**Background**
Households with hard floors and short-pile carpets want them vacuumed and wiped daily, but few owners want to empty a small dust box after every run. We need a robot vacuum that also mops, with a mains station that charges it and empties its dust by itself. A small-appliance maker will build 60,000 sets a year.

**Goals**
- Vacuum and wet-wipe in one pass, carrying 0.35 l of dust and 0.3 l of water.
- Suction of at least 2,000 Pa.
- Travel at 0.25 m/s or more.
- Run for at least 30 minutes at full suction, and recharge within five hours.
- Cross door thresholds up to 15 mm high, and never drive down stairs.
- Find its way by mapping the rooms.
- The station stores at least 2 l of dust, so that the owner handles dust about once a month.
- Worn or hair-wound parts come out without a workshop.

**Constraints**
- The robot passes under furniture with 90 mm of clearance, and turns round in a gap of 380 mm.
- The station is at most 250 mm wide, 230 mm deep and 420 mm high.
- The whole set weighs no more than 6.5 kg, empty.
- Supply: 230 V European socket, ungrounded two-pin plug; 850 W while emptying.
- Household safety to IEC 60335. No live part within reach, also while dust is being removed.
- Indoor use, with dust, hair, grit and spilt water.
- Factory cost of the set: no more than €140.
- The maker's moulds can draw parts no deeper than 220 mm. Assembly is by hand, so a wrongly plugged lead must be impossible.

---

**What the rooms decide**

The 380 mm gap settles the plan. A D-shaped body 342 mm wide swings its corners at 171 × √2 = 242 mm and would be trapped; a round one, turning about an axle 5 mm behind its centre, sweeps only 352 mm. The 90 mm clearance settles where the laser scanner goes. On the roof, its upper 17 mm would stand above a 78 mm body, 95 mm in all. It therefore sits in the nose and looks out through a dark window in the bumper. The price is that it sees only ahead, so the robot must turn to map what lies behind.

**Dust at the back, docking in reverse**

Scanner, battery, board and side brush fill the front, so the bin takes the rear segment and the robot backs into its station. Port, charging contacts and bin are then all at one face. The bin holds the dust chamber, with the water round it and a dry room for the pump. The emptying duct is moulded in one with the bin, so it has no seam between water and dust; the water passes under it through a sump. Both hoses stay with the bin, and its leads part at a seven-pole spring connector when it is pulled out.

**Wheels that drop into gaps**

The cost aim chooses brushed motors with moulded spur gears over brushless gearmotors. One motor pinion serves both wheels and the side brush. Each wheel has 12:44, 12:46 and 11:44, or 56:1. At 4,800 rpm that gives 85 rpm, and on a tyre of 33 mm radius 0.29 m/s. The 3 W motor gives 0.006 N·m, × 56 × 0.73 for three meshes = 0.24 N·m. The last mesh carries 0.24/0.0154 = 16 N, or 16/(4.9 × 0.7 × 0.3) = 16 MPa in the acetal pinion. The bridge limits the current to 1 A, which also limits a jam's load on those teeth.

The ABS gear case is itself the swing arm. A 6800 ball bearing sits 7.5 mm from the tyre's middle plane, and the acetal cover carries the shaft's far end. The arm falls 24°, or 26 mm. Its spring pulls with about 11.3 N, 37 mm above the pivot: 11.3 × 37/64 = 6.5 N at the tyre. About 8.5 N of weight rests on each wheel, so at rest the arm stays on its stop; a hard push, as at a threshold, can swing it off. A spring stronger than that weight would raise the body and lift roller and mop off the floor.

**A threshold under the nose**

The bumper starts 20 mm up, so the caster meets a 15 mm edge first. Its acetal body is a dome that leans 25° at the cheeks holding the roller's axle. With an estimated 2.3 kg of empty robot, 22.5 − 17 = 5.5 N rests ahead and behind the wheels. If the caster carries it all, a flank as steep would need 5.5/tan 25° = 12 N of push before friction. That is 0.2 N·m at each wheel, within the rating, but a grip of 12/17 = 0.7. Friction of 0.2 on the flank would raise the push to 5.5 × tan 76° = 22 N, more than the tyres can pass on. So the flank ahead of the roller is cut back to 45°: 5.5 × tan 56° = 8 N, then 5.5 × tan 60° = 9.5 N as the roller climbs the last 4.5 mm, a grip of 0.56. The side brush's arms hang 5.4 mm above the floor and end 27 mm from its axis; the nose has risen 10.5 mm when the edge gets there, so they pass over it. Arms of 34 mm would meet it after only 5 mm of rise, and strike it. That holds for an edge met square on: the arms have 2.4 mm in hand, and the brush sits 102 mm to the right, so with that side leading by more than 2.4/102, or 1.3°, they still strike it.

**A roller that follows the floor**

Two rubber blades and two bristle rows sweep a radius of 20 mm about an axis 19 mm up, so they press 1 mm into the floor. The unit floats on two trunnions 59 mm ahead of the roller, rising 5 mm and sinking 1.5 mm; a folded EPDM boot joins its throat to the bin. A 10 W motor and 6.4:1 give 1,300 rpm and, after losses, 0.055 N·m, or 2.7 N at the tips. The side brush turns at 150 rpm through 49:1 and reaches 67 mm past the rim.

**Air and charge**

A bought blower rated at 2,300 Pa draws through the bin's filter and a duct under the deck. It blows out at the flank through foam. At full suction the blower takes 2.1 A, the roller 1.0, the wheels 0.7, the side brush 0.15 and the electronics about 0.35: 4.3 A. Four 18650 cells of 2.6 Ah last 36 minutes.

**A tower instead of a box**

Motor capsule, bag chamber and dust duct side by side need 129 + 155 + 34 = 318 mm, more than the 250 mm allowed. Stacked, they fit a width of 223 mm. The motor stands under the bag: above it, 1.2 kg would sit near the top and call for ballast that the mass limit hardly allows. Mouth, riser and bag inlet all keep about 1,000 mm² of section, so the dust is not slowed on its way up.

I allow for 20 kPa if the inlet blocks. That loads the lid with 0.02 × 151 × 152 = 460 N, which crossed ribs 30 mm apart share: 0.02 × 30 × 151²/16 = 855 N·mm each, or 20 MPa with their skin, half the yield of ABS. The motor's relay closes only while a bag presses its switch.

**Moulds, stampings and sheet**

At 60,000 sets, steel injection moulds pay for nearly all the plastics. ABS serves for the shells, PC-ABS for the bumper, and flame-retardant grades round the mains. Acetal runs against PA6 in the gears, except in the side brush's middle stage, where two copies of one PA6 gear mesh. A one-piece tower shell would be 364 mm deep, so it is split at 171 mm into pieces 178 and 194 mm deep, bonded on an 8 mm lap. The riser is split lengthwise, with each half's channel under 18 mm deep. Contacts are stamped from brass and nickel-plated, gaskets die-cut, and rubber parts compression-moulded, except for the extruded lip behind the roller.

**Leads that fit one place**

The leads in the robot's body plug in at the main board's edge, and the battery in its bay. The wheels' plugs differ, with seven and eight poles. The left and right side sensors share a plug, as do the bumper switches, but their leads are too short to reach each other's socket. No plug fits a socket of another voltage or use. The wheel motors' leads have slack loops for the arm's drop. In the station, no two sockets take the same plug, a cover keeps the motor's exhaust and brush dust off the mains board, and a toothed clamp holds the cord.

**Building and cleaning it**

Wheel drives, roller unit, brush drive and bin are built on the bench. The chassis takes the caster from below, and sensors, roller unit, drives, blower, scanner and board from above, then the bumper and upper housing. Roller and guard, battery and hatch, side brush and bin follow. The station grows upward from its base.

The owner pulls out the caster, opens the roller guard by two finger latches, peels off the mop cloth and lifts out the bag. The side brush comes off with one screw and the battery hatch with four. A pressed pin would keep the tail roller in for good, so its pin snaps into seats that are open below, with throats 0.2 mm narrower than the pin. Their four fingers, 3 mm thick and 9 mm long, each give 0.1 mm at 8 N. With friction of 0.3, a small screwdriver levers the roller out with at most 4 × 8 × tan 43° = 30 N.

**Check against the brief**

- Robot size: met, 78 mm high and 342 mm across, sweeping 352 mm as it turns, with the side brush's arms inside that; only the soft bristles reach further.
- Station size: met, 223 × 205 × 380.5 mm, from the sprung-out contacts to the lid's hinges. Its lid needs about 40 mm free behind the tower to open fully.
- One pass: to be tested. The cloth trails the roller, but can't lift off carpet; a lifting mop plate has to be worked out.
- Dust and water, 0.35 and 0.3 l: met, 91 cm² × 44 mm less the filter = 0.36 l, and 88 cm² × 44 mm less the duct = 0.33 l.
- Station storage: met, 2.5 l, or 83 ml a day for a month.
- Speed: met by calculation, 0.29 m/s.
- Suction: the blower is rated at 2,300 Pa; to be tested at the floor.
- Running time: 36 minutes by calculation, but 29 with an aged pack at 80%, a miss. Cells of 3 Ah must be fitted; to be tested with an aged pack.
- Charging: 2.6/0.74 = 3.5 hours, or 4.1 with 3 Ah cells, plus the final taper; to be tested.
- 15 mm threshold: to be tested, doubtful, and the weakest point. By calculation the caster asks for a grip of 0.56, and the wheels' own climb for tan 57° = 1.5, beyond plain friction. Besides the friction on the caster, the tread blocks must key over the edge, and the belly, 11 mm up, and the roller guard, 3.5 mm up, can drag on it. Met askew with the robot's right side leading, it can also catch the side brush's arms. Those arms must be shortened or made to yield, and the treads' hold and the drag worked out.
- Stairs: three downward sensors; to be tested. All sit ahead of the axle, so the controller lets the robot back only over floor it has just crossed nose first. To dock, it drives up to the station, turns, draws away and backs along the same lane, which slows docking.
- Mapping: to be tested, with the forward-only view.
- Cleaning without a workshop: met for roller, caster, tail roller, side brush, cloth and battery, with fingers and small screwdrivers. Missed for the drive wheels, whose hub screws face inward and are reached only by opening the robot. Each wheel drive must come out downward, on screws reached from below; its plug and the chassis's wider opening have to be worked out.
- Mass: estimated at 5.8 kg; to be weighed.
- 230 V: met by the chosen motor, plug and cord. 850 W: missed, as the supply adds up to 24 W to the motor's 850; a motor of about 820 W must be chosen.
- IEC 60335: to be tested, including the lid under blocked suction. With the bag out, a screwed floor with 3 mm slots covers the motor; the standard's probes must show that nothing live is in reach.
- Dust, hair, grit and spilt water: to be tested; the wheels' 6800 bearings must be of the sealed kind.
- Draw depth: met, 194 mm at most.
- Plugging: met.
- Cost: not costed; quotes must be set against the €140 before release. Brushed motors, shared gears and bought blower, scanner and pump serve it.

Two points stay open in the tools. Some hidden mould faces shut at under 2° and want hardened inserts. The dust chamber and many other mouldings still have sharp inside corners, which must be rounded before the steel is cut.

**Trapped wheels**

Wheel drives that come out downward aren't in the model below yet, and they hold up the release of the moulds.

design.py (build123d, millimetres) builds the pieces and their assembly, and ends with product, the parts list, where each made piece names the folder of its shop programs. Its other words: bodies: what moves as one, the first standing still; joins: how the copies of a body hold; joints: a tree, each at 0 in the pose drawn; stops: copies that meet at the end of a range; couples: gears, screws, belts and cables; followers: pushed along until they touch; rolls: how it runs on the floor; springs: their two ends; cables: drawn only; order: each copy with the way it comes from, and how far; show: about six seconds of the product at work; along: threaded on before the wire is fixed; slings: cloth or cord fast to two bodies; bends: pressed aside as the other moves; limbs: a latch, tab or flap that bends as part of its piece; yearly: how many are made in a year; spec: the ratings, loads, sizes and flows of such a product; drives: what moves each axis; tools: tool points with their payload. Part 1 of 5:

FILE: design.py
"""Robot vacuum with mop, docked at its emptying station. The robot's centre is the origin, its nose points to -y, its left is +x."""
import math
from functools import cache

from build123d import *


# ================================================================ sizes
DRAFT = 0.6  # degrees, on moulded walls that give no other
SHUT = 3.5  # degrees, where a mould's halves shut on each other
WALL = 2.4
COVE, THIN_COVE = 1, 0.8  # inside corners of mouldings, half their walls
THIN = 1.5  # gear cases
BIG_PILOT, SMALL_PILOT, BIG_CLEAR, SMALL_CLEAR = 2.3, 1.7, 3.2, 2.4  # for thread-forming screws 2.9 and 2.2

# body
RADIUS, HEIGHT = 171, 78
SKIRT_R, SKIRT_Z, LEAN = 169, 20, 0.035
BELLY_Z, BELLY_R, RAMP_Y = 11, 140, -107
FLOOR_Z = BELLY_Z + WALL
RIM_Z, LEDGE_Z, LEDGE_R = 22, 24, 155.5  # the ledge on which the bumper slides
NOSE_R, HIP_Y = 147.5, 9
APRON_Z, DECK_Z, DECK_TOP, DECK_R, RIM_TOP = 66, 73, 75, 158.5, 77
BELLY_GATE = (0, -38)
PLATE_R, PLATE_TOP, PANEL_R, PANEL_Y = 159.3, 77.2, 73, (-62, 27)
DISH_Y, DISH_D, KEY_D, KEY_Y = -90, 66, 35, (-99, -81)
KEYPAD_PEG_X = 18.2
VENT_ROWS, VENT_Z, VENT_PITCH, VENT_Y = 10, 26.5, 4.4, ((25, 41), (43, 59), (61, 76))
COLUMNS, COLUMN_Z = [(-59.5, -51.5), (63.5, -39.5), (-150, 11), (150, 11), (-50, -140), (50, -140)], 40
PLATE_PEGS = [(-148, -15), (148, -15), (0, -148), (0, 148)]

# bumper
BUMPER_Z, BAND_Z, STRIP_R, RAIL_R, STROKE = 21.8, 28, 153, 163.5, 4
WINDOW_Z, PANE, SIDE_WINDOW_AT, SILL = (35, 67.5), 1.3, 50, 2
LASER_WINDOW, SIDE_WINDOW, WINDOW_END_Y = (-21.5, -26), (-96.5, -92, 94.8), -15.6  # lower corner, upper corner, far end
STRIP_SCREW_R, STRIP_SCREW_AT, LUG_AT = 163, (14, 39, 67, 82), (39, 82)
STRIP_SLOT = 0.007  # travel of the strip's screw slots, for each mm from the nose
PEG_R, PEG_AT, PEG_D = 157.5, (27, 58), 3.5
BUMPER_SPRING_Z, BUMPER_SPRING_Y, BUMPER_SPRING_D, BUMPER_WIRE = 31, (-155, -137), 5, 0.4
SPRING_SEAT, SPRING_KEEPER = (8.4, 3), (3, 13)  # on the bumper: the width of each, and how far it reaches along the spring
CLIFF_R, CLIFF_AT, CLIFF_SIZE, CLIFF_Z = 152, (0, 75, -75), (21, 7), (19.5, 30)

# underside
HATCH, HATCH_SCREWS = (-68, 98, -103, -68.5), [(x, -101.5) for x in (-63.5, -19, 19, 92)]
TONGUE_X, TONGUE_W, TONGUE_T, TONGUE_REACH = (-29, 44), 20, 1.8, 2.4  # on the hatch's rear edge
BATTERY_BAY, BAY_ROOF, PACK, PACK_X = (-64, 94, -96, -73), 52, (134, 21.6, 37.6), 4
BATTERY_LEAD, BATTERY_SOCKET = (87.5, -84), (10, 12)
PINHOLE = (62.5, -26.5)
PADS, PAD_SIZE, STRIP_T = [(-44.5, -117), (44.5, -117)], (21, 18), 0.4
CASTER, SOCKET_D, SOCKET_Z, STEM_TOP = (0, -122), 46, 26, 34
TRAIL, CASTER_R, CASTER_W = 9, 9, 20

# drive wheels; points of the arm are (y, z)
TYRE_R, TYRE_W, RIM_R, TREADS = 33, 17, 29, 20
AXLE, TYRE_X, ARM_X = (5, TYRE_R), 102.5, 120.5
WELL_X, WELL_Y, WELL_Z = (100.5, 122, 135.3), (-38.5, 24.5, 43), 19
PIVOT, DROP, ARM_DEPTH = (-59, 29), 24, 12.5
WHEEL_MOTOR, SPRING_PEG, SPRING_POST_Y, WHEEL_SPRING_X = (-42, 49), (-52, 66), 19.5, 129
HOOD_TOP, SHOULDER_Z, ARM_STOP_Y = 70, 60.1, -15.6
SPRING_LANE, LANE_BRIDGE_Y = 8, (0, 12)
HOOD_EARS, EAR_WAYS, EAR_Z = [(94, -14), (111, 49.5), (141.5, 20.5)], (0, 270, 180), (24, 27)  # each ear's way to the hood's wall
# gears as (teeth, module, shift); each stage is pinion, wheel
PINION = (12, 0.5, 0.3)
WHEEL_STAGES = [(PINION, (44, 0.5, -0.3)), ((12, 0.6, 0.3), (46, 0.6, -0.3)), ((11, 0.7, 0.35), (44, 0.7, -0.35))]
BRUSH_STAGES = [(PINION, (44, 0.5, -0.3))] * 3
ROLLER_STAGES = [(PINION, (64, 0.5, -0.3)), ((30, 0.6, 0), (36, 0.6, 0))]
GEAR_PIN, BRUSH_PIN, ARM_PIN_Z, PIN_SLOT = 14, 18, -0.5, 0.4
THRUST_BOSS, GATE_HUB, END_PLAY = (4.2, 0.45), 7.6, 0.15  # a gear's gated hub is wider than the boss that it runs on, so the vestige runs clear
BUSH_BORE, BUSH_D, BUSH_LENGTH, JOURNAL_D, BUSH_SHOULDER = 8, 11, 4, 7.85, 1
BACKLASH, DRIVE_HEX = 0.06, 6.5  # backlash in modules, off each flank
SMALL_FACE, ROLLER_FACE = (6.4, 2, 17), (10, 2.3, 16)  # boss, shaft and pitch of the M2.5 holes: of the 370 and 500 motors, and of the 385

# side brush
BRUSH, BRUSH_R, BRUSH_HUB_D, BRUSH_AT = (-102, -100), 95, 28, 45.5
BRUSH_CASE_DEPTH, BRUSH_STEP, BRUSH_FEET = 17.5, 4.7, [(21, -13), (-22, 24)]

# roller
ROLLER, ROLLER_R, CORE_R, ROLLER_X = (19, 19), 20, 10.5, (-76, 69)  # blades and bristles reach 1 below the floor
ROW_T, ROW_TWIST, ROW_SEAT_R, LAND_R, ROWS_AT = 2.2, 6.5, 9.4, 12.8, 45
TUNNEL_R, TUNNEL_X = 20.6, (-83, 71)
FLOAT_PIVOT, FLOAT, SINK, FLOAT_ARMS = (-40, 24), 5, 1.5, (-68, 48)  # degrees up and down from a level floor
ROLLER_MOTOR, ROLLER_CASE_DEPTH = (-12.5, 41), 12.5
THROAT_X, THROAT_Z, THROAT_END = 29, (26, 42), 47
GUARD, GUARD_Z, GUARD_OPENING, GUARD_BARS = (-93, 88, -7, 59), 3.5, (-83, 71, 3, 36), (-42.5, 33)
GUARD_NOTCHES, NOTCH_Y, GUARD_SEAMS = ((-58, -30), (21, 49)), 52.8, (-85, 73)
LATCH_X, LEDGE_X, HOOK_X = ((-52, -45), (36.5, 43)), ((-56, -42), (36.5, 50)), ((-58, -46), (24, 36))

# air, scanner, board
BLOWER, BLOWER_D, BLOWER_Z, BLOWER_EARS = (-8, -38), 62, (30, 56), (42, 180, 320)
OUTLET_X, OUTLET_AT, OUTLET = -49.5, (-16.75, 47.75), (15.5, 13.5)  # the blower's mouth: (y, z) of its middle, and its size
# the exhaust duct's rooms as (x0, x1, y0, y1, floor): inlet, run over the roller, turn, neck behind the wheel, and mouth at the vents
EXHAUST = [(-85, -52.5, -29, -4.5, 36.5), (-97, -52.5, -18, 44, 49), (-97, -78, 30, 60.6, 49), (-140, -88, 46.2, 60.6, 30.5), (-175, -125.6, 27.4, 60.6, 30.5)]
EXHAUST_WALL, EXHAUST_R, EXHAUST_SCREWS, MUFFLER_X = 1.6, 163.7, [(-70, -31), (-50.5, 8), (-145, 25.4)], -150
DUCT_Z, DUCT_X, DUCT_END, DUCT_SCREWS = 58, 45, 45.2, [(-35, -38), (-47.5, 36), (47.5, 36)]
SCANNER, SCANNER_D, SCANNER_Z, SCANNER_EARS = (0, -138), 38, 39, [(-24.5, 4), (24.5, 4)]
BOARD, BOARD_Z, BOARD_T = (-80, 80, -124, -64), 60, 1.6
BOARD_HOLES = [(-72, -116), (72, -116), (-56, -84), (56, -84)]
# sockets on the main board's edges, as (x, y)
SOCKETS = {"battery": (80, -84), "left sensor": (80, -102), "side brush": (-80, -85), "right sensor": (-80, -102),
           "left wheel": (70.5, -64), "bin": (54.5, -64), "roller": (41, -64), "blower": (27.5, -64), "speaker": (15, -64), "right wheel": (-69.5, -64),
           "scanner": (29, -124), "pads": (41, -124), "left bumper": (58, -124), "cliff": (-30, -124), "right bumper": (-58, -124)}
PLUG_PEGS = [(SOCKETS["blower"][0] + side * 2.35, BOARD[3] - 5.14) for side in (-1, 1)]  # of the Molex Micro-Fit 43650 socket
BUMP_SWITCH, DROP_SWITCH = (61, -130.8, 26), (93.5, -40, 24.3)
SPEAKER_AT, SPEAKER_R, SPEAKER_Z = 107, 157, 40

# bin and tank
BAY_X, BAY_Y = 134, 63.7
BIN_R, BIN_X, BIN_Y, BIN_Z, BIN_RIM, BIN_TOP = 167.3, 133.5, 64.2, 12, 58, 71
COVER_TOP = BIN_RIM + 2
CHAMBER_X, CHAMBER_Y, PUMP_WALL_X = 77, 134, 88
PORT, PORT_Z, PORT_WALL, FLAP_WINDOW, INLET_Z = (54.8, 19.8), 28, 1.8, (48, 13), 33.5
SUMP, PUMP_DRAIN = (-35, 35, 137, 144), (96, 112)
CAP_X, CAP_Y, CAP_WALL, CAP_SCREWS = (-72, 73.5), 135, 1.4, [(82, 80), (113, 108), (-42, 146)]
DOCK_EYES, EYE_SIZE = [(-24, 158.5), (24, 158.5)], (6, 5, 7)
FILTER, BIN_LID, BIN_HINGE = (-62, 62, 70, 118), (70, 48, 126), (50.5, 62.5)
FILL, PUMP, LATCH_Y, BIN_PLUG = (-102, 108), (108, 86), 135, (100, 73)
PUMP_D, PUMP_RING_Z, LID_SEAL_Z, FRAME_INSET = 17, 22, COVER_TOP + 1, 2
CONTACT_AT, CONTACT_Z, CONTACT_REACH = 23, 50, 9
MOP_Z, MOP_FLOOR, MOP_X, MOP_Y, MOP_NOTCH_Y, MOP_PEGS = 4.5, 6, (135, 142), 65, 150, [(-100, 90), (100, 110), (48, 138)]
TAIL_ROLLER, TAIL_R = (159, 4.5), 4.5
MOP_MAGNETS, MAGNET, MAGNET_Z = [(-60, 105), (60, 105)], (6, 3), 9
DRIPS, DRIP_Y = {-105: 2, -35: 1.6, 35: 1.3, 105: 1}, 78  # x: diameter, narrowest by the hose
WATER_IN, WATER_OUT, HOSE_D = (80, 122), (128, 77), 2.5

# station
TOWER_Y, TOWER_X, TOWER_DEPTH, TOWER_CORNER, TOWER_DRAFT, SHELL = 251, 109, 90, 40, 0.5, 3
FOOT_Z, BLACK_Z, BROW_Z, SEAM_Z, SHELL_TOP, NECK_Z, BRIM_Z, TOWER_TOP = 1, 117, 125, 171, 365.3, 366.8, 375, 380.5
FLANGE_Z, FLANGE_TOP, LAP = 363.8, 365.8, 8
BLACK_Y, HOLLOW_Y, HOLLOW_R = 216.5, 8, 172
MOUTH, WALL_CONTACT, HOLDER = (66, 30), (31, 13), (34, 20)
SLEEVE_Y, CONTACT_TRAVEL, CONTACT_SPRING_D, CONTACT_WIRE, CONTACT_SPRING_Y = 184, (-3, 2), 5.8, 0.45, (157.5, 192.4)
BASE_Z, BASE_TOP = 3, 6
SHELL_SCREWS = [(-98, 268), (98, 268), (-62, 329), (62, 329)]
FEET = [(x, y) for x in (-85, 85) for y in (190, 312)]
FRONT_SCREWS, FRONT_LUG_Y = [(-50, 20), (50, 20)], 192  # (x, z)
BEACONS, BEACON_Y = [(-12, 56), (12, 56)], 187  # (x, z)
RISER_Y, RISER_HALF, RISER_X, RISER_END, RISER_Z = 228, 20, (-101, -67), -58, 328
RISER_SCREWS, RISER_LUG_Y = [(-62, 28), (5, 28)], 256  # (x, z)
RISER_LAND = 2.5  # straight at the weld
FAN, CAPSULE_D, CAPSULE_Z, CAPSULE_POSTS = (20, 262), 129, (75, 211), (90, 180, 350)
BAG_ROOM, LID_HINGE, HINGE_X, BRACKET, LID_OPEN = (-55, 100, 172, 328), (344, 369.1), 45, 10, 100
STATION_BOARD, STATION_BOARD_Z, COVER_ROOF, COVER_SCREWS = (-90, 8, 271, 321), 15, 46, [(-84, 264.5), (-20, 327.5)]
STATION_HOLES = [(x, y) for x in (-85.5, 3.5) for y in (275.5, 316.5)]
STATION_SOCKETS = {"mains": (0, 302), "supply in": (1, 287), "motor": (-12, 279), "supply out": (-62, 276.5), "contacts": (-73.5, 276.5),
                   "beacon": (-85, 285.5), "lamp": (-85, 294.5), "bag": (-85, 303)}
SUPPLY, CORD_D, CORD_X, CORD_Z, CLAMP_Y = (68, 222), 5.8, 38, 11.5, 324


# ================================================================ places
def wall_r(z):
    return SKIRT_R - (z - SKIRT_Z) * LEAN


def polar(r, angle, about=(0, 0)):
    return about[0] + r * math.cos(math.radians(angle)), about[1] + r * math.sin(math.radians(angle))


def on_rim(r, angle):
    """A place at an angle from the nose, positive toward the robot's left."""
    return polar(r, angle - 90)


def both(places):
    return [(side * x, y) for x, y in places for side in (-1, 1)]


def bearing_to(a, b):
    return math.degrees(math.atan2(b[1] - a[1], b[0] - a[0]))


def stretch(at, toward, travel):
    """The two centres of a slot about a place, which points toward another."""
    return [polar(way * travel / 2, bearing_to(at, toward), at) for way in (-1, 1)]


def swung(point, pivot, angle):
    return polar(math.dist(point, pivot), bearing_to(pivot, point) + angle, pivot)


def relative(point, origin):
    return point[0] - origin[0], point[1] - origin[1]


def centres(stage):
    (z1, module, _), (z2, _, _) = stage
    return module * (z1 + z2) / 2


def tip_r(gear):
    teeth, module, shift = gear
    return module * (teeth / 2 + 1 + shift)


def knee(a, to_a, b, to_b):
    """The place at these distances from a and b, left of the line from a to b."""
    span = math.dist(a, b)
    return polar(to_a, bearing_to(a, b) + math.degrees(math.acos((to_a**2 + span**2 - to_b**2) / (2 * to_a * span))), a)


def phases(stages, shafts):
    """The angle of each shaft, motor first, at which the teeth mesh with the output at 0."""
    angles = [0]
    for (pinion, wheel), a, b in reversed(list(zip(stages, shafts, shafts[1:]))):
        line = bearing_to(b, a)
        angles.insert(0, line + 180 - (180 - (line - angles[0]) * wheel[0]) / pinion[0])
    return angles


# shafts of each train, motor first, from its output
_motor = relative(WHEEL_MOTOR, AXLE)
_first = polar(centres(WHEEL_STAGES[0]), bearing_to(_motor, (0, 0)), _motor)
WHEEL_SHAFTS = [_motor, _first, knee(_first, centres(WHEEL_STAGES[1]), (0, 0), centres(WHEEL_STAGES[2])), (0, 0)]
BRUSH_SHAFTS = [(0, 0)]
for _turn in (20, 95, 175):
    BRUSH_SHAFTS.insert(0, polar(centres(BRUSH_STAGES[0]), _turn, BRUSH_SHAFTS[0]))
_motor = relative(ROLLER_MOTOR, ROLLER)
ROLLER_SHAFTS = [_motor, knee(_motor, centres(ROLLER_STAGES[0]), (0, 0), centres(ROLLER_STAGES[1])), (0, 0)]

HEEL_R = 3
HEEL = swung((WELL_Y[0] - 1, WELL_Z + HEEL_R), PIVOT, DROP)  # lands on the well's rim when the wheel hangs
ARM_SCREWS = [relative(HEEL, AXLE), polar(19.8, 50), polar(14.6, 170, WHEEL_SHAFTS[0])]
BRUSH_SCREWS = [polar(14.8, -35, BRUSH_SHAFTS[2]), polar(14.8, 175), polar(14.8, 20, BRUSH_SHAFTS[1])]
ROLLER_SCREWS = [polar(15.5, 25), polar(14.6, 165, ROLLER_SHAFTS[0]), polar(19.6, 60, ROLLER_SHAFTS[1])]
STRIP_SCREWS = both(on_rim(STRIP_SCREW_R, a) for a in STRIP_SCREW_AT)
PEGS = both(on_rim(PEG_R, a) for a in PEG_AT)
BUMPER_SPRING_X = on_rim(STRIP_SCREW_R, STRIP_SCREW_AT[0])[0]
BLOWER_POSTS = [polar(37, a, BLOWER) for a in BLOWER_EARS]
CRADLE_X = [FLOAT_ARMS[0] - 5.2, FLOAT_ARMS[1] + 5.2]
STRAP_SCREWS = [(x, FLOAT_PIVOT[0] + dy) for x in CRADLE_X for dy in (-7, 7)]
STRAP_Z = FLOAT_PIVOT[1] + 2.15
FLOAT_REST = swung((-12, FLOAT_PIVOT[1] - 3), FLOAT_PIVOT, -SINK)  # where the arms of the roller unit land when it hangs
SOCKET_SCREW = (BIN_PLUG[0], BAY_Y - 10)
FACET_R = BIN_R - 0.8
CONTACT_SCREWS = both([on_rim(FACET_R - CONTACT_REACH, 180 - CONTACT_AT)])
CAPSULE_FEET = [polar(48, a, FAN) for a in CAPSULE_POSTS]
CAPSULE_EARS = [polar(70, a, FAN) for a in (45, 135, 225, 315)]
MOTOR_LEAD_R, MOTOR_LEAD_AT = 50, 135
MOTOR_LEAD = polar(MOTOR_LEAD_R, MOTOR_LEAD_AT, FAN)
SUPPLY_SCREWS = [(SUPPLY[0] + dx, SUPPLY[1]) for dx in (-27, 27)]
CLAMP_SCREWS = [(CORD_X + dx, CLAMP_Y) for dx in (-8, 8)]


# ================================================================ sketches and features
def rect(x0, x1, y0, y1, r=0):
    with BuildSketch() as s:
        with Locations(((x0 + x1) / 2, (y0 + y1) / 2)):
            RectangleRounded(abs(x1 - x0), abs(y1 - y0), r) if r else Rectangle(abs(x1 - x0), abs(y1 - y0))
    return s.sketch


def tile(w, h, r=0, at=(0, 0)):
    return rect(at[0] - w / 2, at[0] + w / 2, at[1] - h / 2, at[1] + h / 2, r)


def discs(d, *places):
    with BuildSketch() as s:
        with Locations(*(places or [(0, 0)])):
            Circle(d / 2)
    return s.sketch


def hexagon(across, r=0):
    with BuildSketch() as s:
        RegularPolygon(across / 2, 6, major_radius=False)
        if r:
            fillet(s.vertices(), r)
    return s.sketch


def outline(*points):
    """A polygon; a third number rounds that corner."""
    with BuildSketch() as s:
        Polygon(*[p[:2] for p in points], align=None)
        for x, y, r in (p for p in points if len(p) > 2 and p[2] > 0):
            fillet(s.vertices().sort_by_distance((x, y, 0))[0], r)
    return s.sketch


def slot(a, b, width):
    with BuildSketch() as s:
        with Locations(((a[0] + b[0]) / 2, (a[1] + b[1]) / 2)):
            SlotCenterToCenter(math.dist(a, b), width, rotation=bearing_to(a, b))
    return s.sketch


def belt(*circles):
    """The shape of a belt drawn tight round (centre, radius) circles."""
    reach = lambda c, a: c[0][0] * math.cos(math.radians(a)) + c[0][1] * math.sin(math.radians(a)) + c[1]
    touched = [max(circles, key=lambda c: reach(c, a / 2)) for a in range(720)]
    ring = [c for c, before in zip(touched, touched[-1:] + touched) if c != before]
    leaves = [bearing_to(a, b) - math.degrees(math.acos((ra - rb) / math.dist(a, b))) for (a, ra), (b, rb) in zip(ring, ring[1:] + ring)]
    edges = []
    for k, (centre, r) in enumerate(ring):
        start, end, (after, r_after) = leaves[k - 1], leaves[k], ring[(k + 1) % len(ring)]
        edges.append(Edge.make_three_point_arc(*(polar(r, start + (end - start) % 360 * t, centre) for t in (0, 0.5, 1))))
        edges.append(Edge.make_line(polar(r, end, centre), polar(r_after, end, after)))
    return Sketch([Face(Wire(edges))])


def grown(sketch, amount):
    with BuildSketch() as s:
        add(sketch)
        offset(amount=amount)
    return s.sketch


def eased(sketch, r, near):
    """The sketch with the corners nearest to these places rounded."""
    with BuildSketch() as s:
        add(sketch)
        fillet([s.vertices().sort_by_distance((*p, 0))[0] for p in near], r)
    return s.sketch


def union(sketches):
    return Sketch() + [face for sketch in sketches for face in sketch.faces()]


def teeth(gear):
    """Involute teeth of 20 degrees, one of them on +x."""
    count, module, shift = gear
    involute, pressure = lambda a: math.tan(a) - a, math.radians(20)
    base, root, tip = module * count / 2 * math.cos(pressure), module * (count / 2 - 1.25 + shift), tip_r(gear)
    half = lambda r: math.degrees((math.pi / 2 + 2 * shift * math.tan(pressure) - 2 * BACKLASH) / count + involute(pressure) - involute(math.acos(min(base / r, 1))))
    radii, edges = (root, (root + tip) / 2, tip), []
    for k in range(count):
        up, down, beyond = ([polar(r, 360 * n / count + way * half(r)) for r in radii] for n, way in ((k, -1), (k, 1), (k + 1, -1)))
        edges += [Edge.make_three_point_arc(*up), Edge.make_line(up[2], down[2]), Edge.make_three_point_arc(*down[::-1]), Edge.make_line(down[0], beyond[0])]
    return Sketch([Face(Wire(edges))])


def prism(sketch, start, end, draft=DRAFT, along="z"):
    """The sketch, true to size at start, run to end; its sides lean in by the draft. Along x it is drawn in (y, z), along y in (x, z)."""
    plane, sign = {"z": (Plane.XY, 1), "x": (Plane.YZ, 1), "y": (Plane.XZ, -1)}[along]
    plane, solids = plane.offset(sign * start), []
    way = plane.z_dir * math.copysign(1, sign * (end - start))
    for face in sketch.faces():
        solid = Solid.extrude(plane.from_local_coords(face), way * abs(end - start))
        sides = [f for f in solid.faces() if abs(f.normal_at().dot(way)) < 0.5]
        solids.append(solid.draft(sides, Plane(plane.origin, z_dir=way), draft) if draft else solid)
    return Part(solids)


def cupped(sketch, mouth, floor, r, draft=DRAFT):
    """A prism along z whose far edge is rounded: the room of a pocket with a coved floor."""
    return Part([s.fillet(r, [e for e in s.edges() if abs(e.center().Z - floor) < 0.001]) for s in prism(sketch, mouth, floor, draft).solids()])


def creases(body, inside):
    """The body's sharp edges: those in its inside corners, or those on its outside ones."""
    normals = {}
    for face in body.faces():
        for edge in face.edges():
            normals.setdefault(edge, []).append(face.normal_at(edge @ 0.5))
    return [edge for edge, n in normals.items() if n[0].dot(n[-1]) < 0.8 and body.is_inside(edge @ 0.5 + (n[0] - n[-1]) * 0.02) == inside]


def coved(room, mouth, r):
    """The room of a pocket with all its corners rounded, but for those of its mouth."""
    return Part([s.fillet(r, [e for e in creases(s, False) if abs(e.center().Z - mouth) > 0.001]) for s in room.solids()])


def turned(*profile, arc=(0, 360)):
    """A profile of (r, z) turned about z."""
    face = Plane.XZ.rotated((0, 0, arc[0])).from_local_coords(outline(*profile).face())
    return Part([Solid.revolve(face, arc[1] - arc[0], Axis.Z)])


def pad(sketch, start, end, draft=DRAFT, along="z", mode=Mode.ADD):
    add(prism(sketch, start, end, draft, along), mode=mode)


def pocket(sketch, mouth, floor, draft=DRAFT, along="z"):
    add(prism(sketch, mouth, floor, draft, along), mode=Mode.SUBTRACT)


def cut(*bodies):
    add([solid for body in bodies for solid in body.solids()], mode=Mode.SUBTRACT)


def keep(body):
    add(body, mode=Mode.INTERSECT)


def holes(d, places, mouth, floor, along="z"):
    pocket(discs(d, *places), mouth, floor, 0, along)


def pilots(d, places, mouth, floor):
    """Cored holes for thread-forming screws."""
    pocket(discs(d + 0.06, *places), mouth, floor, 0.55)


def lead_in(d, mouth, toward, at=(0, 0), size=0.4):
    """Chamfers the mouth of a bore."""
    with Locations(at):
        cut(turned((0, mouth), (d / 2 + size, mouth), (d / 2 - size, mouth + math.copysign(2 * size, toward - mouth)), (0, mouth + math.copysign(2 * size, toward - mouth))))


def countersinks(places, face, through):
    """For 2.2 countersunk screws whose heads lie flush at the face."""
    way = math.copysign(1, through - face)
    with Locations(*places):
        cut(turned((0, face), (2.1, face), (SMALL_CLEAR / 2, face + way * 0.9), (SMALL_CLEAR / 2, through), (0, through)))


# ================================================================ chassis and covers
def chassis_plan(inset=0):
    hips = discs(2 * (wall_r(RIM_Z) - inset)) & rect(-200, 200, HIP_Y + inset, 99 - inset)
    nose = discs(2 * (NOSE_R - inset)) & rect(-200, 200, -200, 30)
    return nose + hips - rect(-BAY_X - inset, BAY_X + inset, BAY_Y - inset, 200)


def hull(inset=0):
    """The tub: a flat belly, a cone toward the rim and a ramp under the nose, with plinths for the charging pads."""
    z = BELLY_Z + inset
    dish = turned((0, z), (BELLY_R, z), (172, z + 9), (172, RIM_Z + 1), (0, RIM_Z + 1))
    ramp = prism(outline((RAMP_Y, z), (RAMP_Y, 0), (-150, 0), (-150, z + 7.5)), -120, 120, 0, "x")
    plinths = union(rect(x - 17 + inset, x + 17 - inset, y - 15 + inset, y + 20, 5 - inset) for x, y in PADS)
    return prism(chassis_plan(inset), RIM_Z, BELLY_Z - 1) & (dish - (ramp - prism(plinths, RIM_Z, 5, 4)))


def tub_room():
    """Coved where the floor meets the walls."""
    room = hull(WALL).solid()
    low = lambda spot: spot.Z > RIM_Z - 1.5 or min(math.dist((spot.X, spot.Y), at) for at in PADS) < 20
    return room.fillet(COVE, [e for e in creases(room, False) if not low(e @ 0.5)])


def well_plan(side, grow=0):
    (x0, x1, x2), (y0, y1, y2), r = WELL_X, WELL_Y, 2 + grow
    return outline(*[(side * x, y, c) for x, y, c in ((x0 - grow, y0 - grow, r), (x2 + grow, y0 - grow, r), (x2 + grow, y1 + grow, r), (x1 + grow, y1 + grow, 0), (x1 + grow, y2 + grow, r), (x0 - grow, y2 + grow, r))])


def hatch_plan(grow=0):
    """With an ear at each screw, and a scallop for each charging pad's plinth."""
    x0, x1, y0, y1 = HATCH
    scallops = union(rect(x - 14.5 + grow, x + 14.5 - grow, y, y0 + 2 - grow, 3) for x, y in PADS)
    return rect(x0 - grow, x1 + grow, y0 - grow, y1 + grow, 4 + grow) - scallops + discs(8 + 2 * grow, *HATCH_SCREWS) - discs(SOCKET_D + 2.6 - 2 * grow, CASTER)


def hatch_recess():
    return prism(hatch_plan(0.2), BELLY_Z, BELLY_Z + 2, 0)


def tongue_plan(y0, y1, grow=0):
    return union(rect(x - TONGUE_W / 2 - grow, x + TONGUE_W / 2 + grow, y0, y1) for x in TONGUE_X)


def tongue_windows():
    """The hatch's tongues are tilted in through these, at the foot of the battery bay's rear wall."""
    return prism(tongue_plan(BATTERY_BAY[3] - 1, HATCH[3] + 0.2, 0.8), BELLY_Z + 2, FLOOR_Z + 3.4, SHUT)


def cliff_plan(grow=0):
    return union(Rot(0, 0, a) * tile(CLIFF_SIZE[0] + 2 * grow, CLIFF_SIZE[1] + 2 * grow, 2 + grow, (0, -CLIFF_R)) for a in CLIFF_AT)


def peg_slots(wall=0):
    """The front slots guide the bumper and end its stroke; the rear ones are wider and longer, so that it can swing when it is hit at a corner."""
    plays, strokes = (0.2, 0.2, 1.5, 1.5), (STROKE, STROKE, STROKE + 2, STROKE + 2)
    return union(slot((x, y + play), (x, y + stroke - play), PEG_D + 2 * (play + wall)) for (x, y), play, stroke in zip(PEGS, plays, strokes))


def ear_plan(width):
    return union(slot(at, polar(6, way, at), width) for at, way in zip(HOOD_EARS, EAR_WAYS))


def pad_slots():
    return union(tile(STRIP_T + 0.4, TAB_W + 0.4, 0, (x + side * (PAD_SIZE[0] / 2 + 0.6), y)) for x, y in PADS for side in (-1, 1))


@cache
def make_chassis():
    root, (bx0, bx1, by0, by1) = BELLY_Z + 1, BATTERY_BAY
    cradles = [(side * x0, side * x1) for side in (-1, 1) for x0, x1 in ((ARM_X - 4.3, ARM_X - 0.3), (ARM_X + 14.3, ARM_X + 17.8))]
    brush_feet = [(BRUSH[0] + x, BRUSH[1] + y) for x, y in BRUSH_FEET]
    scanner_posts = [(SCANNER[0] + x, SCANNER[1] + y) for x, y in SCANNER_EARS]
    bump_seats, drop_seats = both([BUMP_SWITCH[:2]]), both([DROP_SWITCH[:2]])
    spring_xs, seat_y = (-BUMPER_SPRING_X, BUMPER_SPRING_X), BUMPER_SPRING_Y[1]
    with BuildPart() as p:
        add(hull())
        cut(tub_room())
        # bays and wells
        pad(hatch_plan(2), root, FLOOR_Z + 2)
        pad(rect(bx0 - WALL, bx1 + WALL, by0 - WALL, by1 + WALL, 4), root, BAY_ROOF + WALL)
        pad(discs(SOCKET_D + 2 * WALL, CASTER), root, SOCKET_Z + WALL)
        fillet([e for e in creases(p.part, True) if abs(e.center().Z - FLOOR_Z - 2) < 0.001], COVE)
        pad(discs(9, CASTER), SOCKET_Z, STEM_TOP)
        pad(discs(36, BRUSH), root, LEDGE_Z)
        pad(well_plan(1, WALL) + well_plan(-1, WALL), root, WELL_Z)
        pad(cliff_plan(1.6), root, CLIFF_Z[1])
        pad(discs(11, *COLUMNS), root, COLUMN_Z)
        # posts and cradles
        pad(discs(7, *HATCH_SCREWS), root, FLOOR_Z + 8)
        pad(discs(6.6, *both(HOOD_EARS)), root, EAR_Z[0])
        pad(ear_plan(4) + mirror(ear_plan(4), Plane.YZ, Mode.PRIVATE), root, WELL_Z)
        pad(union(rect(x0, x1, PIVOT[0] - 4.5, PIVOT[0] + 4.5) for x0, x1 in cradles), root, PIVOT[1] + 2.1)
        pad(union(tile(5.6, 20, 2.5, (x, FLOAT_PIVOT[0])) for x in CRADLE_X), root, STRAP_Z)
        pad(union(rect(x - 4.5, x + 4.5, FLOAT_REST[0] - 1.8, FLOAT_REST[0]) for x in FLOAT_ARMS), root, FLOAT_REST[1])
        pad(discs(6, *brush_feet), root, LEDGE_Z)
        pad(discs(6.2, *BLOWER_POSTS), root, BLOWER_Z[0] + 6)
        pad(discs(5.6, *scanner_posts), root, SCANNER_Z)
        pad(discs(6.2, *BOARD_HOLES[:2], SOCKET_SCREW), root, BOARD_Z)
        pad(discs(5.4, *BOARD_HOLES[2:]) + discs(3, (12, DISH_Y)), BAY_ROOF + 1, BOARD_Z)
        pad(union(tile(13, 2, 0, at) + tile(2, 6, 0, at) for at in bump_seats), root, BUMP_SWITCH[2])
        pad(discs(1.85, *[(x + dx, y) for x, y in bump_seats for dx in (-3.25, 3.25)]), BUMP_SWITCH[2] - 1, BUMP_SWITCH[2] + 3, 0)
        pad(union(tile(9, 16, 1, at) for at in drop_seats), root, DROP_SWITCH[2] - 0.5)
        pad(union(rect(x - 4.6, x + 4.6, seat_y - 10, seat_y + 2) - rect(x - 2.6, x + 2.6, -150, seat_y - 0.2) for x in spring_xs), root, BUMPER_SPRING_Z + 3)
        pad(union(rect(x - 0.9, x + 0.9, seat_y - 10, seat_y) for x in spring_xs), root, BUMPER_SPRING_Z - BUMPER_SPRING_D / 2 - 0.1)
        pad(rect(SOCKET_SCREW[0] - 1.2, SOCKET_SCREW[0] + 1.2, SOCKET_SCREW[1], BAY_Y - 1), root, BIN_RIM - 2)
        pad(Rot(0, 0, SPEAKER_AT) * rect(-10, 10, -SPEAKER_R + 0.2, -SPEAKER_R + 2.4), root, SPEAKER_Z + 8, 0.5)
        ribs = [rect(x - 0.7, x + 0.7, by1 + 1, GUARD[2] - 3) for x in (-84, -44, -14, 16, 58, 84)] + [rect(-88, 88, y - 0.7, y + 0.7) for y in (-24, GUARD[2] - 3)]
        ribs += [rect(side * 124, side * 160, 52, 53.4) for side in (-1, 1)] + [rect(x - 0.7, x + 0.7, -135, HATCH[2] - 1) for x in (-78, 78)]
        pad(union(ribs), root, FLOOR_Z + 5.5)
        keep(hull() + prism(tile(400, 400), RIM_Z, HEIGHT, 0))
        # the bumper's ledge, and the rails of the bin
        ledge = (discs(2 * LEDGE_R) - discs(2 * (NOSE_R - WALL))) & rect(-200, 200, -200, 2)
        pad(ledge + peg_slots(1.6) + discs(36, BRUSH, (-BRUSH[0], BRUSH[1])) - (discs(2 * (NOSE_R - WALL)) & rect(0, 200, -200, 0)), RIM_Z, LEDGE_Z, 0)
        pad(cliff_plan(1.5), RIM_Z, CLIFF_Z[0], 0)
        pad(rect(-BAY_X - WALL, BAY_X + WALL, BAY_Y - WALL, 96) - rect(-BAY_X, BAY_X, BAY_Y, 200) - rect(-THROAT_X - 4, THROAT_X + 4, 0, 200), RIM_Z, BIN_RIM - 0.2, 0.5)
        # openings from below
        cut(hatch_recess())
        cut(coved(prism(rect(bx0, bx1, by0, by1, 2) - rect(PACK_X + PACK[0] / 2 + 0.5, PACK_X + PACK[0] / 2 + 2, by0 - 1, by0 + 7), BELLY_Z + 2, BAY_ROOF), BELLY_Z + 2, COVE))
        cut(tongue_windows())
        pocket(tongue_plan(HATCH[3] - 0.5, HATCH[3] + TONGUE_REACH + 0.8, 0.5), FLOOR_Z + 2, BELLY_Z + 1.9)  # ledges for the hatch's tongues
        pocket(tile(*BATTERY_SOCKET, 2, BATTERY_LEAD), BAY_ROOF - COVE, BAY_ROOF + WALL, 0)
        cut(cupped(discs(SOCKET_D, CASTER), BELLY_Z, SOCKET_Z, COVE))
        holes(STEM_D + 0.2, [CASTER], SOCKET_Z, STEM_TOP)
        lead_in(STEM_D + 0.2, SOCKET_Z, STEM_TOP, CASTER)
        cut(cupped(discs(32, BRUSH), BELLY_Z, RIM_Z, COVE))
        holes(BUSH_D + 3.3, [BRUSH], RIM_Z, LEDGE_Z)
        pocket(well_plan(1) + well_plan(-1), BELLY_Z, WELL_Z)
        pocket(rect(GUARD[0] - 1, GUARD[1] + 1, GUARD[2] - 1, GUARD[3] + 2, 6), BELLY_Z, FLOOR_Z + COVE, 0)
        pocket(cliff_plan(), CLIFF_Z[1], RIM_Z)
        pocket(cliff_plan(-0.1), RIM_Z, BELLY_Z, 0)
        pocket(discs(7.2, *COLUMNS), BELLY_Z, COLUMN_Z - 2)
        holes(BIG_CLEAR, COLUMNS, COLUMN_Z - 2, COLUMN_Z)
        pocket(peg_slots(), RIM_Z, LEDGE_Z, 0)
        pocket(union(tile(PAD_SIZE[0] + 4, PAD_SIZE[1] + 2.4, 2, at) for at in PADS) + rect(-50, 50, -63, -13, 3) - discs(14, BELLY_GATE), BELLY_Z, BELLY_Z + 0.3, 0)
        pocket(union(tile(PAD_SIZE[0] + 9, PAD_SIZE[1] + 7.4, 3, at) - tile(PAD_SIZE[0] + 7, PAD_SIZE[1] + 5.4, 2, at) for at in PADS), BELLY_Z, BELLY_Z + 0.3, 0)
        pocket(pad_slots(), BELLY_Z, FLOOR_Z, 0)
        holes(1.4, [PINHOLE], BELLY_Z, FLOOR_Z)
        pilots(SMALL_PILOT, HATCH_SCREWS, BELLY_Z + 2, FLOOR_Z + 6.2)
        # seats and screw holes from above
        seat = lambda y, z: slot((y, z), (y, z + 9), 4.2)
        cut(*[prism(seat(*PIVOT), x0 - math.copysign(2, x0), x1 + math.copysign(2, x0), 0, "x") for x0, x1 in cradles])
        cut(*[prism(seat(*FLOAT_PIVOT), x - 3, x + 3, 0, "x") for x in CRADLE_X])
        pocket(union(tile(6, 13, 0, at) for at in drop_seats), DROP_SWITCH[2], DROP_SWITCH[2] - 3.25, 0)
        pocket(union(tile(4.4, 11, 0, at) for at in drop_seats), DROP_SWITCH[2] - 3.25, FLOOR_Z)
        pilots(BIG_PILOT, both(HOOD_EARS), EAR_Z[0], FLOOR_Z - 0.2)
        pilots(BIG_PILOT, BLOWER_POSTS, BLOWER_Z[0] + 6, BLOWER_Z[0] - 6)
        pilots(SMALL_PILOT, STRAP_SCREWS, STRAP_Z, STRAP_Z - 7)
        pilots(SMALL_PILOT, brush_feet, LEDGE_Z, LEDGE_Z - 6)
        pilots(SMALL_PILOT, scanner_posts, SCANNER_Z, SCANNER_Z - 6)
        pilots(SMALL_PILOT, [*BOARD_HOLES, SOCKET_SCREW], BOARD_Z, BOARD_Z - 5.8)
    return p.part


def housing_cone(inset, top):
    return turned((0, RIM_Z), (wall_r(RIM_Z) - inset, RIM_Z), (wall_r(top) - inset, top, COVE), (0, top))


def rear_half():
    return prism(rect(-200, 200, HIP_Y, 200), 0, HEIGHT, 0)


@cache
def make_upper_housing():
    vents = union(rect(y0, y1, z := VENT_Z + row * VENT_PITCH, z + 2.2) for row in range(VENT_ROWS) for y0, y1 in VENT_Y)
    with BuildPart() as p:
        add(turned((0, RIM_Z), (wall_r(RIM_Z), RIM_Z), (wall_r(RIM_TOP), RIM_TOP, 2.5), (PLATE_R + 0.4, RIM_TOP), (PLATE_R + 0.4, DECK_TOP), (0, DECK_TOP)))
        keep(rear_half())
        cut(housing_cone(WALL, DECK_Z) - prism(union(rect(side * 156.6, side * 175, 0, HIP_Y + 1.6) for side in (-1, 1)), RIM_Z, DECK_Z, -0.5))
        pocket(rect(-BAY_X - WALL, BAY_X + WALL, BAY_Y, 200), RIM_Z, BIN_TOP + 0.5, 0)
        add(turned((0, DECK_Z), (DECK_R - 2.3, DECK_Z, COVE), (DECK_R - 2, APRON_Z), (DECK_R, APRON_Z), (DECK_R - 0.15, DECK_TOP), (0, DECK_TOP)) - rear_half())
        for side in (-1, 1):
            pocket(vents, side * 175, side * 143, 0, "x")
        # bosses, upper rails of the bin and ribs
        pad(discs(7, *COLUMNS), DECK_Z, COLUMN_Z)
        pilots(BIG_PILOT, COLUMNS, COLUMN_Z, COLUMN_Z + 9)
        pocket(discs(3.4, *COLUMNS), DECK_TOP, COLUMN_Z + 11)
        pad(union(rect(side * BAY_X, side * (BAY_X + 2), BAY_Y, 92) for side in (-1, 1)), DECK_Z, COVER_TOP + 0.2)
        for side in (-1, 1):
            # over the bin's hinge lugs, with a lead-in: the bin can't tip on its rails
            x0, x1, (y, z) = side * (BIN_LID[0] + 1), side * (BIN_LID[0] + 3.2), (BIN_LID[1], LUG_TOP + 0.2)
            add(prism(rect(x0, x1, y - 1, y + 12), DECK_Z, z) - prism(outline((y + 6, z), (y + 13, z), (y + 13, z + 3)), x0 - side, x1 + side, 0, "x"))
            # over the wheel arm's stop, so that a foot on the lid bears straight on the wheel, and over its pivot
            for y, wall_y in ((ARM_STOP_Y, ARM_STOP_Y), (PIVOT[0], PIVOT[0] + 8)):
                pad(rect(side * 110, side * (WELL_X[1] + 1), y, y + 2), DECK_Z, HOOD_TOP + 0.2, 0)
                pad(rect(side * (WELL_X[2] - 1.6), side * (WELL_X[2] + 0.8), wall_y, wall_y + 8), DECK_Z, SHOULDER_Z + 2.2)
        pad(rect(54, 55.5, -45, 44) + rect(55, 96, 20, 21.5), DECK_Z, DECK_Z - 3, 0)
        pocket((discs(2 * (wall_r(DECK_Z) - WALL)) - discs(2 * PLATE_R + 3.4)) & rect(-13, 13, 0, 200), DECK_Z - COVE, BARB_TOP + 0.3, 0)  # for the barbs of the bin's latch
        pad(duct_plan(2.2) - duct_plan(3.4, DUCT_END + 9), DECK_Z, DECK_Z - 1.5, 0)  # labyrinth inside the air duct's rim
        pad(rect(2.2 - DUCT_X, DUCT_X - 2.2, DUCT_END - 1.6, DUCT_END), DECK_Z, DECK_Z - 4)  # backs the duct's gasket
        pad(union(tile(1.6, 40, 0, (x, BIN_LID[2] - 25)) for x in (-45, 45)), DECK_Z, BIN_TOP + 0.1, 0)  # these keep the bin's lid on its seal
        holes(7, [(0, y) for y in KEY_Y], DECK_TOP, DECK_Z)
        holes(2, both([(KEYPAD_PEG_X, DISH_Y)]), DECK_TOP, DECK_Z)
        pocket(union(tile(*((5, 3.1) if abs(x) > abs(y) else (3.1, 5)), 1.5, (x, y)) for x, y in PLATE_PEGS), DECK_TOP, DECK_Z, 0)  # they centre the top plate, however it shrinks
        countersinks(DUCT_SCREWS + EXHAUST_SCREWS, DECK_TOP, DECK_Z)
    return p.part


@cache
def make_top_plate():
    top = PLATE_TOP
    with BuildPart() as p:
        add(turned((0, DECK_TOP), (PLATE_R, DECK_TOP), (PLATE_R, top, 1.2), (0, top)))
        pad(slot((0, PANEL_Y[0]), (0, PANEL_Y[1]), 2 * PANEL_R + 2), top, HEIGHT, 68)
        pocket(slot((0, PANEL_Y[0]), (0, PANEL_Y[1]), 2 * PANEL_R), DECK_TOP, DECK_TOP + HEIGHT - top, 68)  # keeps the wall even
        holes(DISH_D + 0.5, [(0, DISH_Y)], HEIGHT, DECK_TOP)
        with Locations(*PLATE_PEGS):
            add(turned((0, DECK_TOP), (1.45, DECK_TOP), (1.45, DECK_TOP - 1.5), (0.8, DECK_TOP - 2.8), (0, DECK_TOP - 2.8)))
    return p.part


@cache
def make_key_dish():
    with BuildPart() as p:
        add(turned((KEY_D / 2 + 0.2, 0.8), (KEY_D / 2 + 2.7, 0.8), (KEY_D / 2 + 2.7, 0), (DISH_D / 2, 0), (DISH_D / 2, 2.9, 0.5), (DISH_D / 2 - 3, 2.9), (KEY_D / 2 + 0.2, 2)))
    return p.part


SWITCH_H = 5

@cache
def make_keypad():
    """One soft disc with a plunger under each of the two keys."""
    with BuildPart() as p:
        add(turned((0, 1), (KEY_D / 2 - 1.2, 1), (KEY_D / 2 - 1.2, 0), (KEY_D / 2 + 2.4, 0), (KEY_D / 2 + 2.4, 0.8), (KEY_D / 2, 0.8), (KEY_D / 2, 2.6, 0.6), (0, 2.6)))
        pad(discs(4.4, *[(0, y - DISH_Y) for y in KEY_Y]), 1, BOARD_Z + BOARD_T + SWITCH_H - DECK_TOP, 2)
        pad(discs(2.05, *both([(KEYPAD_PEG_X, 0)])), 0, DECK_Z - DECK_TOP, 0)
    return p.part


@cache
def make_battery_hatch():
    """It carries the battery: two tongues hook its rear edge over the chassis, and the screws hold its front edge."""
    x0, x1, y0, y1 = BATTERY_BAY
    with BuildPart() as p:
        pad(hatch_plan(), BELLY_Z, BELLY_Z + 2, 0)
        pad(rect(x0 + 0.4, x1 - 0.4, y0 + 0.4, y1 - 0.4, 2) - rect(x0 + 1.8, x1 - 1.8, y0 + 1.8, y1 - 1.8, 1) - rect(68, 78, y0, y0 + 5), BELLY_Z + 2, BELLY_Z + 3.2, 0)
        pad(tongue_plan(HATCH[3] - TONGUE_T, HATCH[3] + TONGUE_REACH), BELLY_Z + 2, BELLY_Z + 2 + TONGUE_T)
        countersinks(HATCH_SCREWS, BELLY_Z, BELLY_Z + 2)
    return p.part


BEND_R, PAD_TAB, WALL_TAB, TAB_W = 0.4, 7, 8, 4


def bent_tab(length, width):
    """A tab that leaves a plate (underside z = 0) at x = 0 and stands up along +z."""
    r = BEND_R + STRIP_T
    bend = (discs(2 * r, (0, r)) - discs(2 * BEND_R, (0, r))) & rect(0, r, 0, r)
    return prism(bend + rect(BEND_R, r, r, length), -width / 2, width / 2, 0, "y")


@cache
def make_charging_pad():
    with BuildPart() as p:
        pad(tile(*PAD_SIZE, 1.5), 0, STRIP_T, 0)
        with PolarLocations(PAD_SIZE[0] / 2, 2):
            add(bent_tab(PAD_TAB, TAB_W))
    return p.part


# ================================================================ bumper
def window_outline(kind, inset=0, end=SIDE_WINDOW[2]):
    """A window as seen square on: 0 the laser's, 1 the left one, -1 the right one."""
    z0, z1, r = WINDOW_Z[0] + inset, WINDOW_Z[1] - inset, 5 - inset
    low, high = SIDE_WINDOW[:2] if kind else LASER_WINDOW
    corners = [(low + inset, z0), (high + inset, z1)]
    corners += [(end - inset, z1), (end - inset, z0)] if kind else [(-high - inset, z1), (-low - inset, z0)]
    return outline(*[((kind or 1) * x, z, r) for x, z in corners])


def wall_cone(inset):
    return turned((0, 0), (wall_r(0) - inset, 0), (wall_r(100) - inset, 100), (0, 100), arc=(90, 450))


def window_cutter(kind):
    """The opening with its rebate, from outside the bumper to past its bosses."""
    def light(inset):
        ahead = Rot(0, 0, kind * SIDE_WINDOW_AT) * prism(window_outline(kind, inset, 250), -330, -100, 0, "y")
        return ahead & prism(rect(-300, WINDOW_END_Y - inset, WINDOW_Z[0] + inset, WINDOW_Z[1] - inset, 5 - inset), -300, 300, 0, "x") if kind else ahead

    return (light(0) - wall_cone(PANE)) + (light(SILL) - prism(discs(300), 0, 100, 0))


def rail_r(z):
    return RAIL_R + (z - WINDOW_Z[1] + SILL) * 0.015


def pillar_wedges(top):
    """They widen upward from the two bosses behind the pillars."""
    return prism(union(Rot(0, 0, side * STRIP_SCREW_AT[0]) * rect(-3.5, 3.5, -167, -156) for side in (-1, 1)), WINDOW_Z[0] + SILL, top, -SHUT)


def rail_cone():
    return turned((0, BUMPER_Z), (rail_r(BUMPER_Z), BUMPER_Z), (rail_r(HEIGHT), HEIGHT), (0, HEIGHT))


def spring_seat_plan(grow=0):
    """A seat for the front end of each spring, and a keeper that reaches over the chassis's open channel."""
    return union(rect(x - w / 2 - grow, x + w / 2 + grow, y + 1.5, BUMPER_SPRING_Y[0] + reach + grow) for x, y in STRIP_SCREWS[:2] for w, reach in (SPRING_SEAT, SPRING_KEEPER))


@cache
def make_bumper():
    sill, rail, thick = WINDOW_Z[0] + SILL, WINDOW_Z[1] - SILL, 2.4
    radial = lambda angles, shape: union(Rot(0, 0, side * a) * shape for a in angles for side in (-1, 1))
    boss = discs(5.6, (0, -STRIP_SCREW_R)) + rect(-1, 1, -167.3, -STRIP_SCREW_R)
    (front, rear), seat_foot, room = BUMPER_SPRING_Y, BUMPER_SPRING_Z - 3.5, BUMPER_SPRING_D / 2 + 0.4
    with BuildPart() as p:
        add(turned((wall_r(BUMPER_Z), BUMPER_Z), (wall_r(RIM_TOP), RIM_TOP, 2.2), (rail_r(RIM_TOP), RIM_TOP, 1), (RAIL_R, rail), (wall_r(rail) - thick, rail), (wall_r(BUMPER_Z) - thick, BUMPER_Z), arc=(180, 360)))
        pad(radial(STRIP_SCREW_AT, boss), sill, BUMPER_Z)
        add((pillar_wedges(rail) & wall_cone(1)) - rail_cone())  # backs the pillars
        pad(radial(LUG_AT, rect(-1, 1, -161, -152.5)), sill, LEDGE_Z + 0.2)
        pad(spring_seat_plan(), sill, seat_foot)
        pocket(union(rect(x - room, x + room, front - 0.1, rear) for x, _ in STRIP_SCREWS[:2]), seat_foot, BUMPER_SPRING_Z + room)
        cut(*[window_cutter(kind) for kind in (-1, 0, 1)])
        pilots(SMALL_PILOT, STRIP_SCREWS, BUMPER_Z, BUMPER_Z + 8)
    return p.part


@cache
def make_bumper_strip():
    with BuildPart() as p:
        add(turned((STRIP_R, SKIRT_Z), (RADIUS - 0.4, SKIRT_Z), (RADIUS - 0.4, BUMPER_Z), (STRIP_R, BUMPER_Z), arc=(180, 360)))
        add(turned((SKIRT_R + 0.1, SKIRT_Z), (RADIUS, SKIRT_Z), (RADIUS - 0.15, BAND_Z, 1), (SKIRT_R + 0.2, BAND_Z), arc=(183, 357)))
        pocket(union(Rot(0, 0, a) * rect(-17, 17, -CLIFF_R - (9.5 if a == 0 else 7.5), -140, 3) for a in CLIFF_AT), SKIRT_Z, BUMPER_Z, 0)
        holes(37, both([(BRUSH[0], BRUSH[1] - STROKE / 2)]), SKIRT_Z, BUMPER_Z)
        pad(discs(PEG_D, *PEGS), BUMPER_Z, LEDGE_Z + 0.2, 0)
        pad(discs(PEG_D, *PEGS[:2]), LEDGE_Z + 0.2, BUMP_SWITCH[2] + 6)  # these two work the switches
        nose = on_rim(STRIP_SCREW_R, 0)
        for at in STRIP_SCREWS:  # countersunk slots that point at the nose: they centre the strip, however it shrinks
            ends = stretch(at, nose, STRIP_SLOT * math.dist(at, nose))
            pocket(slot(*ends, 4.2), SKIRT_Z, SKIRT_Z + 0.9, 45)
            pocket(slot(*ends, SMALL_CLEAR), SKIRT_Z, BUMPER_Z, 0)
    return p.part


def pane(kind):
    add(prism(window_outline(kind, 0.1), -200, -100, 0, "y") & wall_cone(0) - wall_cone(PANE))


@cache
def make_left_window():
    with BuildPart() as p:
        pane(1)
    return p.part


@cache
def make_right_window():
    with BuildPart() as p:
        add(make_left_window())
        mirror(about=Plane.YZ, mode=Mode.REPLACE)
    return p.part


@cache
def make_laser_window():
    with BuildPart() as p:
        pane(0)
        cut(prism(slot((-9.5, 55.5), (9.5, 55.5), 18) - slot((-9.5, 55.5), (9.5, 55.5), 15), -200, -100, 0, "y") - wall_cone(0.3))
    return p.part


@cache
def make_bumper_spring():
    return coil(BUMPER_SPRING_D, BUMPER_WIRE, BUMPER_SPRING_Y[1] - BUMPER_SPRING_Y[0])


def coil(outer, wire, length):
    with BuildPart() as p:
        pad(discs(outer) - discs(outer - 2 * wire), 0, length, 0)
    return p.part


# ================================================================ caster
FORK_TOP, FORK_RIM, STEM_HEAD_Z = SOCKET_Z - 0.1, 23, 20.5
DOME_Z, DOME_KNEE, DOME_LEAN = 4.5, 20, 25


def fork_dome(inset):
    r = SOCKET_D / 2 - 1 - inset
    foot = r - (DOME_KNEE - DOME_Z - inset) * math.tan(math.radians(DOME_LEAN))
    dome = turned((0, DOME_Z + inset), (foot - 0.05, DOME_Z + inset, 9 - inset), (r - 0.05, DOME_KNEE, 8 - inset), (r, FORK_RIM), (0, FORK_RIM))
    front = SOCKET_D / 2 - 1 - DOME_KNEE - inset * math.sqrt(2)
    return dome - prism(outline((front, 0), (front + 30, 0), (front + 30, 30)), -30, 30, 0, "x")  # the flank ahead of the roller leans 45 degrees, to climb thresholds


@cache
def make_caster_fork():
    room = tile(CASTER_W + 0.6, 2 * CASTER_R + 1.6, 3, (0, -TRAIL)) + discs(8.4)
    with BuildPart() as p:
        add(fork_dome(0))
        cut(fork_dome(2) - prism(tile(CASTER_W + 7, 40, 4, (0, -TRAIL - 8)) + discs(12.4), 4, STEM_HEAD_Z + 2))
        pad(discs(9), STEM_HEAD_Z + 1, FORK_TOP)
        pocket(room, 4, STEM_HEAD_Z)
        pocket(tile(CASTER_W + 0.6, SOCKET_D / 2, 0, (0, -SOCKET_D / 2)), 4, 2 * CASTER_R)  # the flank ends blunt behind the roller
        holes(3.96, [(0, 0)], STEM_HEAD_Z, FORK_TOP)
        holes(2.96, [(-TRAIL, CASTER_R)], -25, 25, "x")
        pocket(tile(34, 2, 0, (0, -TRAIL)), 4, CASTER_R)
        cut(prism(union(rect(x - 0.5, x + 0.5, 0, SOCKET_D / 2) for x in (-7, 0, 7)), 4, 16, 1) - fork_dome(0.4))  # flutes of the dome
    return p.part


def barrel(r, width, bore, crown):
    """A crowned roller about z."""
    with BuildPart() as p:
        with BuildSketch(Plane.XZ):
            with BuildLine():
                ThreePointArc((r - crown, -width / 2), (r, 0), (r - crown, width / 2))
                Polyline((r - crown, width / 2), (0, width / 2), (0, -width / 2), (r - crown, -width / 2))
            make_face()
        revolve(axis=Axis.Z)
        for side in (-1, 1):
            pocket(discs(bore + 0.2), side * width / 2, 0)
            if r > 8:
                pocket(discs(2 * (r - crown) - 3.2) - discs(bore + 3.4), side * width / 2, side)
    return p.part


@cache
def make_caster_roller():
    return barrel(CASTER_R, CASTER_W, 3.15, 1.6)


STEM_D, STEM_LENGTH, STEM_HEAD = 4, 17, (7, 2)
STEM_GROOVE_D, STEM_GROOVE = 3.2, (STEM_TOP - STEM_HEAD_Z, STEM_TOP + 1.2 - STEM_HEAD_Z)


@cache
def make_caster_stem():
    r, (wide, high) = STEM_D / 2, STEM_HEAD
    with BuildPart() as p:
        add(turned((0, -high), (wide / 2, -high, 0.4), (wide / 2, 0), (r, 0), (r, STEM_LENGTH - 0.4), (r - 0.4, STEM_LENGTH), (0, STEM_LENGTH)))
        pocket(discs(STEM_D + 1) - discs(STEM_GROOVE_D), *STEM_GROOVE, 0)  # for the O-ring that keeps the caster in, and lets it be pulled out for cleaning
    return p.part


# ================================================================ gear trains; z runs along the shafts
def gear_room(stages, shafts, grow=0):
    return belt((shafts[0], 11.6 + grow), *[(at, tip_r(wheel) + 0.7 + grow) for (_, wheel), at in zip(stages, shafts[1:])])


def motor_holes(shafts, face=SMALL_FACE):
    return [polar(face[2] / 2, bearing_to(*shafts[:2]) + turn, shafts[0]) for turn in (90, 270)]


def motor_seat(shafts, z0, z1, face=SMALL_FACE):
    holes(face[0] + 0.2, shafts[:1], z0, z1)
    holes(2.7, motor_holes(shafts, face), z0, z1)


def gear_tray(stages, shafts, screws, depth, plate):
    """Floor, wall and screw bosses of a gear case, with the holes of its gear pins."""
    rim = gear_room(stages, shafts, 1.7) + discs(2 * HEEL_R, *screws)
    pad(rim, 0, depth, 0.8)
    pad(plate, 0, THIN, 1.5)
    cut(cupped(gear_room(stages, shafts, 0.2), depth, THIN, THIN_COVE, 1))
    pilots(SMALL_PILOT, screws, depth, depth - 10.5)
    holes(1.97, shafts[1:-1], 0, THIN)


def gear_lid(stages, shafts, screws, depth, stub, pin_end):
    pad(gear_room(stages, shafts, 1.5) + discs(2 * HEEL_R, *screws), depth, depth + THIN, 0)
    countersinks(screws, depth + THIN, depth)
    pad(discs(4, *shafts[1:-1]), depth, pin_end + 0.5, 0)
    holes(2.05, shafts[1:-1], depth, pin_end)
    holes(stub + 0.2, [(0, 0)], depth, depth + THIN)


def gear_wheel(gear, z0, z1, hub):
    """Teeth on a rim, and a web at the z0 side."""
    pad(teeth(gear), z0, z1, 0)
    pocket(discs(2 * tip_r(gear) - 4.5 * gear[1] - 3) - discs(hub), z1, z0 + math.copysign(1.8, z1 - z0), 1)


def thrust_boss(at, foot, way, bore):
    pad(discs(THRUST_BOSS[0], at) - discs(bore, at), foot, foot + way * THRUST_BOSS[1], 0)


def cluster(wheel, wheel_z, pinion, pinion_z, ends):
    """A wheel and a pinion in one; ends are those of the hub, the wheel's side last."""
    with BuildPart() as p:
        gear_wheel(wheel, *wheel_z, GATE_HUB)
        pad(discs(GATE_HUB), wheel_z[0], ends[1], 0)
        pad(teeth(pinion), *pinion_z, 0)
        pad(discs(4.8), *ends, 0)
        if tip_r(pinion) > 7:
            pocket(discs(2 * tip_r(pinion) - 5.7) - discs(4.8), *pinion_z[::-1], 1)
        holes(2.15, [(0, 0)], *ends)
    return p.part


def pinion_for(face):
    bore = face[1] - 0.06
    with BuildPart() as p:
        pad(teeth(PINION), 0, 4.5, 0)
        holes(bore, [(0, 0)], 0, 4.5)
        lead_in(bore, 0, 4.5, size=0.3)
    return p.part


@cache
def make_motor_pinion():
    return pinion_for(SMALL_FACE)


@cache
def make_roller_pinion():
    return pinion_for(ROLLER_FACE)
